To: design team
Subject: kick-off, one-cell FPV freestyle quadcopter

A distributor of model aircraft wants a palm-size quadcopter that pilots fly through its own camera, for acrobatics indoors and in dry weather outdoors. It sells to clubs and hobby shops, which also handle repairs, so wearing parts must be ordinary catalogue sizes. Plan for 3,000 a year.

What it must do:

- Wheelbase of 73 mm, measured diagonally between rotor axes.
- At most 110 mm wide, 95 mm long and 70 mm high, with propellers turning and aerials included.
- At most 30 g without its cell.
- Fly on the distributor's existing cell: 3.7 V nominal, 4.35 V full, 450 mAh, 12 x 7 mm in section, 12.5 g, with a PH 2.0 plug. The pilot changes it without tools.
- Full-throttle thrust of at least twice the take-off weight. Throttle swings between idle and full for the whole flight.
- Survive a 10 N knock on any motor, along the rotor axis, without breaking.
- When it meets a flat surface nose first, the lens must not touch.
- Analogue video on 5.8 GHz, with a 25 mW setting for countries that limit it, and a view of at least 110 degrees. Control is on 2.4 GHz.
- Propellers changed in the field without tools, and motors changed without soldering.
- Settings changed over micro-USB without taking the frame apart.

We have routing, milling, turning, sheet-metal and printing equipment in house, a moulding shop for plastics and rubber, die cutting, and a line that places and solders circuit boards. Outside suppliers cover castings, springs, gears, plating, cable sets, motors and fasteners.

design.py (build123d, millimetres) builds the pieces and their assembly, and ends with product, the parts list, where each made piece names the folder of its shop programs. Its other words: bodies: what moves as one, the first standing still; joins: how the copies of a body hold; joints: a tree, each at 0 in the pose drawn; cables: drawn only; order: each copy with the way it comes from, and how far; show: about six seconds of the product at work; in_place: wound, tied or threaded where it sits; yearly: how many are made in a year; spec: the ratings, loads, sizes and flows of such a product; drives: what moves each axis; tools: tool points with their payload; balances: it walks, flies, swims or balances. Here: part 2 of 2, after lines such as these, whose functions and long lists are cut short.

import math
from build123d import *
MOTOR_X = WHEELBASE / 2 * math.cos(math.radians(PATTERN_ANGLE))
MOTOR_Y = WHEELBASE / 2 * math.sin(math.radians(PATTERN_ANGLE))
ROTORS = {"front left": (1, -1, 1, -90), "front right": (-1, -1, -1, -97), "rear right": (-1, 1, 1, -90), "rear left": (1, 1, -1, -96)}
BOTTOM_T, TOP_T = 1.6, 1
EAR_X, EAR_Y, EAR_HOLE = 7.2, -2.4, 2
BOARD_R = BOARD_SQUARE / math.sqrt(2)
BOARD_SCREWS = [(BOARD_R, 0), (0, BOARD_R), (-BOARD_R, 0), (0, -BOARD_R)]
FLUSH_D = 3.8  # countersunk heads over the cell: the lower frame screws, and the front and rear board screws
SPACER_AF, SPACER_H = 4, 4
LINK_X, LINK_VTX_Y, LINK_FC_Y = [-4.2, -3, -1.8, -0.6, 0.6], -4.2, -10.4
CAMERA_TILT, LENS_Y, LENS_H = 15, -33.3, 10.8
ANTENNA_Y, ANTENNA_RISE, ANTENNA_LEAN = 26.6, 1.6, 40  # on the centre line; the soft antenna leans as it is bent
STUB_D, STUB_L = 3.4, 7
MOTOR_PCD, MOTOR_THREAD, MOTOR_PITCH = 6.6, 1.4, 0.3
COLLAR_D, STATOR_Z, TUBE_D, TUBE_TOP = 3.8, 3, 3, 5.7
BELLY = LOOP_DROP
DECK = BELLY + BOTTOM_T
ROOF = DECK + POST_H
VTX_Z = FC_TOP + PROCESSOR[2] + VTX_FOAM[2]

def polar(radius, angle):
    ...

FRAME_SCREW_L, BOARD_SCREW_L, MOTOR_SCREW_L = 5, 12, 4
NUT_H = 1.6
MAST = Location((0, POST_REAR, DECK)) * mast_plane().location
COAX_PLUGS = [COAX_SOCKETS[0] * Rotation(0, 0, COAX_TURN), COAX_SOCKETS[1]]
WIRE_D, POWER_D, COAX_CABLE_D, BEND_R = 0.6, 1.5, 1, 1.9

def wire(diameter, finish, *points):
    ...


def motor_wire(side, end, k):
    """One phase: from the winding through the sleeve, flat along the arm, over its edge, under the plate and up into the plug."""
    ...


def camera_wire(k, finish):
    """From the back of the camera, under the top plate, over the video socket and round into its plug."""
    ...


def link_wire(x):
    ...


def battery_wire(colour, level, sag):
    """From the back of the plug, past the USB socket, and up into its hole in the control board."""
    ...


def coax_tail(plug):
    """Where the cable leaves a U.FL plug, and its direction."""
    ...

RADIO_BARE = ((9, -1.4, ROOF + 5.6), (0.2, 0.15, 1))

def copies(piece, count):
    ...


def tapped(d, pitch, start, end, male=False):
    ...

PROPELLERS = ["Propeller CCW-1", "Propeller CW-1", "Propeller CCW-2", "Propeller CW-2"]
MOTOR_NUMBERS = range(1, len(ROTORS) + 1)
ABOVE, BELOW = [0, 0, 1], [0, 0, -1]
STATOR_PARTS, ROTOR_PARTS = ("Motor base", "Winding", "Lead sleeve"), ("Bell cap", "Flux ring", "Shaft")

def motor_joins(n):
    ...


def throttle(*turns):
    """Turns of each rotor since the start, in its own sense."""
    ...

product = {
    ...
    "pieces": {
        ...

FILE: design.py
        "Frame screw": {"bought": "button head socket screw M2 x 5, with locking patch", "material": "steel", "finish": "nickel", "grams": 0.18,
                        "threads": [tapped(2, 0.4, (0, 0, 0), (0, 0, -FRAME_SCREW_L), True)]},
        "Flush frame screw": {"bought": "countersunk socket screw M2 x 5, with locking patch", "material": "steel", "finish": "nickel", "grams": 0.13,
                              "threads": [tapped(2, 0.4, (0, 0, 1 - FLUSH_D / 2), (0, 0, -FRAME_SCREW_L), True)]},
        "Board screw": {"bought": "button head socket screw M2 x 12", "material": "steel", "finish": "nickel", "grams": 0.32,
                        "threads": [tapped(2, 0.4, (0, 0, 0), (0, 0, -BOARD_SCREW_L), True)]},
        "Flush board screw": {"bought": "countersunk socket screw M2 x 12", "material": "steel", "finish": "nickel", "grams": 0.28,
                              "threads": [tapped(2, 0.4, (0, 0, 1 - FLUSH_D / 2), (0, 0, -BOARD_SCREW_L), True)]},
        "Motor screw": {"bought": "cross-head micro screw M1.4 x 4, with locking patch", "material": "steel", "finish": "nickel", "grams": 0.06,
                        "threads": [tapped(MOTOR_THREAD, MOTOR_PITCH, (0, 0, 0), (0, 0, -MOTOR_SCREW_L), True)]},
        "Spacer": {"bought": "nylon hexagon spacer M2 x 4", "material": "PA6", "finish": "black plastic", "grams": 0.04, "threads": [tapped(2, 0.4, (0, 0, 0), (0, 0, SPACER_H))]},
        "Board nut": {"bought": "nylon nut M2", "material": "PA6", "finish": "black plastic", "grams": 0.015, "threads": [tapped(2, 0.4, (0, 0, 0), (0, 0, NUT_H))]},
        "Damper": {"bought": "silicone damping grommet M2, for a 1 mm board", "material": "silicone", "finish": "black rubber", "grams": 0.03},
        "Processor": {"bought": "microcontroller STM32F411CEU6, 3.3 V", "material": "epoxy", "finish": "black plastic", "grams": 0.1},
        "Overlay chip": {"bought": "text overlay chip AT7456E, 3.3 V", "material": "epoxy", "finish": "black plastic", "grams": 0.08},
        "USB socket": {"bought": "USB micro-B socket, upright", "material": "stainless steel 304", "finish": "nickel", "grams": 0.25},
        "Motor socket": {"bought": "3-way socket, 1.25 pitch, upright", "material": "PA6", "finish": "#cdbf9c plastic", "grams": 0.08},
        "Video socket": {"bought": "3-way socket, 1.25 pitch, right angle", "material": "PA6", "finish": "#cdbf9c plastic", "grams": 0.08},
        "Lead plug": {"bought": "3-way crimp plug, 1.25 pitch", "material": "PA6", "finish": "white plastic", "grams": 0.06},
        "Coax socket": {"bought": "U.FL socket, 50 ohm", "material": "brass C260", "finish": "gold", "grams": 0.016},
        "Coax plug": {"bought": "U.FL plug, 50 ohm", "material": "phosphor bronze", "finish": "gold", "grams": 0.04},
        "Battery plug": {"bought": "PH 2.0 battery plug, 2 solid pins", "material": "PA6", "finish": "white plastic", "grams": 0.3},
        "Camera": {"bought": "FPV nano camera, 1/3 inch CMOS, 800 TVL, 130 degrees, 5 V 0.1 A", "material": "ABS", "finish": "black plastic", "grams": 1.7},
        "Video antenna": {"bought": "5.8 GHz sleeve dipole antenna in heat-shrink", "material": "rubber", "finish": "black rubber", "grams": 0.8},
    },
    "bodies": {"frame": ["Bottom plate-1"],
               **{name: [*[f"{part}-{n}" for part in ROTOR_PARTS], PROPELLERS[n - 1]] for n, name in enumerate(ROTORS, 1)}},
    "joins": [*[join for n in MOTOR_NUMBERS for join in motor_joins(n)],
              ["Battery loop-1", "Bottom plate-1", "press"], ["Battery pad-1", "Bottom plate-1", "glue"],
              ["Camera mount-1", "Post-1", "press"], ["Camera mount-1", "Post-2", "press"], ["Camera-1", "Camera mount-1", "press"],
              ["Plug holder-1", "Post-3", "press"], ["Battery plug-1", "Plug holder-1", "press"], ["Video antenna-1", "Plug holder-1", "press"],
              *[[part, "Control board-1", "solder"] for part in ("Processor-1", "Overlay chip-1", "USB socket-1", "Coax socket-2")],
              ["Video pad-1", "Processor-1", "glue"], ["Video board-1", "Video pad-1", "glue"],
              ["Socket pad-1", "Overlay chip-1", "glue"], ["Video board-1", "Socket pad-1", "glue"],
              ["Video socket-1", "Video board-1", "solder"], ["Lead plug-5", "Video socket-1", "press"], ["Coax socket-1", "Video board-1", "solder"],
              ["Coax plug-1", "Coax socket-1", "press"], ["Coax plug-2", "Coax socket-2", "press"]],
    "joints": [{"name": name, "type": "hinge", "on": "frame", "moves": name, "at": [side * MOTOR_X, end * MOTOR_Y, DECK + STATOR_Z], "axis": [0, 0, 1]}
               for name, (side, end, *_) in ROTORS.items()],
    # 17000 rpm/V is 0.56 mN m an ampere: 3 A for good, 5 A at most; 45000 rpm under load
    "drives": [{"joint": name, "by": [f"Winding-{n}", f"Flux ring-{n}"], "rated": 0.0017, "peak": 0.0028, "speed": 270000} for n, name in enumerate(ROTORS, 1)],
    "tools": [{"on": "Battery loop-1", "at": [0, 0, BELLY / 2], "payload_kg": 0.0125}],  # its own cell
    "balances": True,
    # Cell, 3.7 V (4.35 V full), about 12 A at full throttle and 20 A at most: battery plug, red and black lead, pads of the control board.
    #   It feeds four bridges of 5 A, each through its motor socket and three phase wires to a winding.
    #   Their transistors bear 9.6 A (high side) and 7.1 A (low side), and a bridge of 42 milliohm loses 1 W at 5 A. Its controller cuts a blocked motor off.
    # 5 V, 1 A, from the synchronous step-up converter of the control board; 0.55 A is used:
    #   0.4 A by the link wires to the video board, and on by its socket to the camera, and 0.15 A by the 3.3 V regulator.
    # 3.3 V, 0.15 A of the regulator's 0.5 A: processor, gyroscope, receiver, text overlay and the four bridge controllers.
    # Control: wire antenna, coaxial cable, U.FL plug, balun, receiver.
    # Video: camera, yellow wire, video board, link wire, text overlay, link wire, transmitter, output stage, coaxial cable, dipole.
    # There is no brake, encoder, switch or fuse: disarming or a lost link shuts the bridges, and the plug cuts the supply.
    #   The processor reads the cell's voltage and warns of a low cell; the cell is charged outside the craft.
    "cables": [
        *[motor_wire(side, end, k) for side, end, *_ in ROTORS.values() for k in (-1, 0, 1)],
        battery_wire("red", -1, 1.7), battery_wire("black", 1, 1.6),
        camera_wire(-1, "#d8381c plastic"), camera_wire(0, "black plastic"), camera_wire(1, "#e8b81c plastic"),
        *[link_wire(x) for x in LINK_X],
        wire(COAX_CABLE_D, "black rubber", coax_tail(COAX_PLUGS[0]), ((-5.4, 14, VTX_Z + 1.6), (-0.15, 1, -0.25)), ((-3.4, 19.2, VTX_Z + 0.2), (0.9, 0.6, 0)),
             ((MAST * Location((0, 0, -STUB_L))).position, MAST.z_axis.direction)),
        wire(COAX_CABLE_D, "black rubber", coax_tail(COAX_PLUGS[1]), ((0.5, -7.2, VTX_Z + 0.9), (1, 0.1, 0.35)),
             ((EAR_X, EAR_Y, ROOF + TOP_T / 2), (0.2, 0.3, 1)), RADIO_BARE),
        wire(WIRE_D, "white plastic", RADIO_BARE, ((11.8, 5.6, ROOF + 35.7), (0.05, 0.3, 1))),
    ],
    "order": [
        {"put": ["Bottom plate-1"]},
        {"put": ["Battery loop-1"], "in_place": "threaded"},
        {"put": ["Battery pad-1"], "path": [[0, 0, -1], [0, 45, 0]]},
        *[{"put": [f"{part}-{n}" for part in STATOR_PARTS + ROTOR_PARTS], "from": ABOVE, "travel": 20} for n in MOTOR_NUMBERS],
        {"put": copies("Guard", 4), "from": BELOW, "travel": 20},
        {"put": copies("Motor screw", 12), "from": BELOW, "travel": 8},
        {"put": copies("Board screw", 2) + copies("Flush board screw", 2), "from": BELOW, "travel": 16},
        {"put": copies("Spacer", 4), "from": ABOVE, "travel": 14},
        # the battery plug goes into its holder leads first, and the leads are soldered to the control board on the bench
        {"group": "battery lead", "steps": [{"put": ["Plug holder-1"]}, {"put": ["Battery plug-1"], "from": [0, 1, 0], "travel": 14}]},
        {"group": "control board", "steps": [
            {"put": ["Control board-1"]}, {"put": ["Processor-1", "Overlay chip-1", "Coax socket-2"], "from": ABOVE, "travel": 5},
            {"put": ["USB socket-1", *copies("Motor socket", 4)], "from": BELOW, "travel": 5}, {"put": copies("Lead plug", 4), "from": BELOW, "travel": 6},
            {"put": ["Coax plug-2"], "from": ABOVE, "travel": 5},
            *[{"put": [f"Damper-{n}"], "from": [x / BOARD_R, y / BOARD_R, 0], "travel": 6} for n, (x, y) in enumerate(BOARD_SCREWS, 1)]]},
        # board and holder come down together, and the rear post is then pushed through the holder
        {"put": ["@control board"], "from": ABOVE, "travel": 20},
        {"put": ["@battery lead"], "from": ABOVE, "travel": 20},
        {"put": copies("Post", 3), "from": ABOVE, "travel": 18},
        {"put": copies("Flush frame screw", 3), "from": BELOW, "travel": 10},
        {"put": copies("Board nut", 4), "from": ABOVE, "travel": 8},
        {"group": "camera", "steps": [{"put": ["Camera mount-1"]}, {"put": ["Camera-1"], "from": [0, *polar(1, -CAMERA_TILT)], "travel": 16}]},
        {"put": ["@camera"], "from": ABOVE, "travel": 20},
        {"put": ["Video pad-1", "Socket pad-1"], "from": ABOVE, "travel": 10},
        # the camera's plug goes in before the video board is stuck down
        {"group": "video board", "steps": [{"put": ["Video board-1"]}, {"put": ["Video socket-1", "Coax socket-1"], "from": ABOVE, "travel": 5},
                                           {"put": ["Lead plug-5"], "from": [0, 1, 0], "travel": 8}]},
        {"put": ["@video board"], "from": ABOVE, "travel": 10},
        {"put": ["Top plate-1"], "from": ABOVE, "travel": 10},
        {"put": copies("Frame screw", 3), "from": ABOVE, "travel": 10},
        # the antenna's plug goes ahead of it through slot and socket, and is pressed on, or lifted off, straight through the rear window
        {"put": ["Video antenna-1"], "from": [0, *polar(1, 90 - ANTENNA_LEAN)], "travel": 14},
        {"put": ["Coax plug-1"], "from": ABOVE, "travel": 10},
        {"put": PROPELLERS, "from": ABOVE, "travel": 10},
    ],
    "show": [{"move": throttle(1, 1, 1, 1), "seconds": 1},
             *[{"move": throttle(*turns), "seconds": 1, "steady": True} for turns in ((4, 4, 4, 4), (8, 6, 6, 8), (10, 8, 10, 12), (14, 10, 14, 14))],
             {"move": throttle(15, 11, 15, 15), "seconds": 1}],
    # each rotor lifts up to 0.3 N at full throttle, and a crash knocks a motor with 10 N
    "spec": {"grams": 29, "volts": 3.7,
             "loads": [*[{"on": propeller, "newtons": 0.3, "way": ABOVE} for propeller in PROPELLERS], {"on": "Motor base-1", "newtons": 10, "way": ABOVE}]},
}
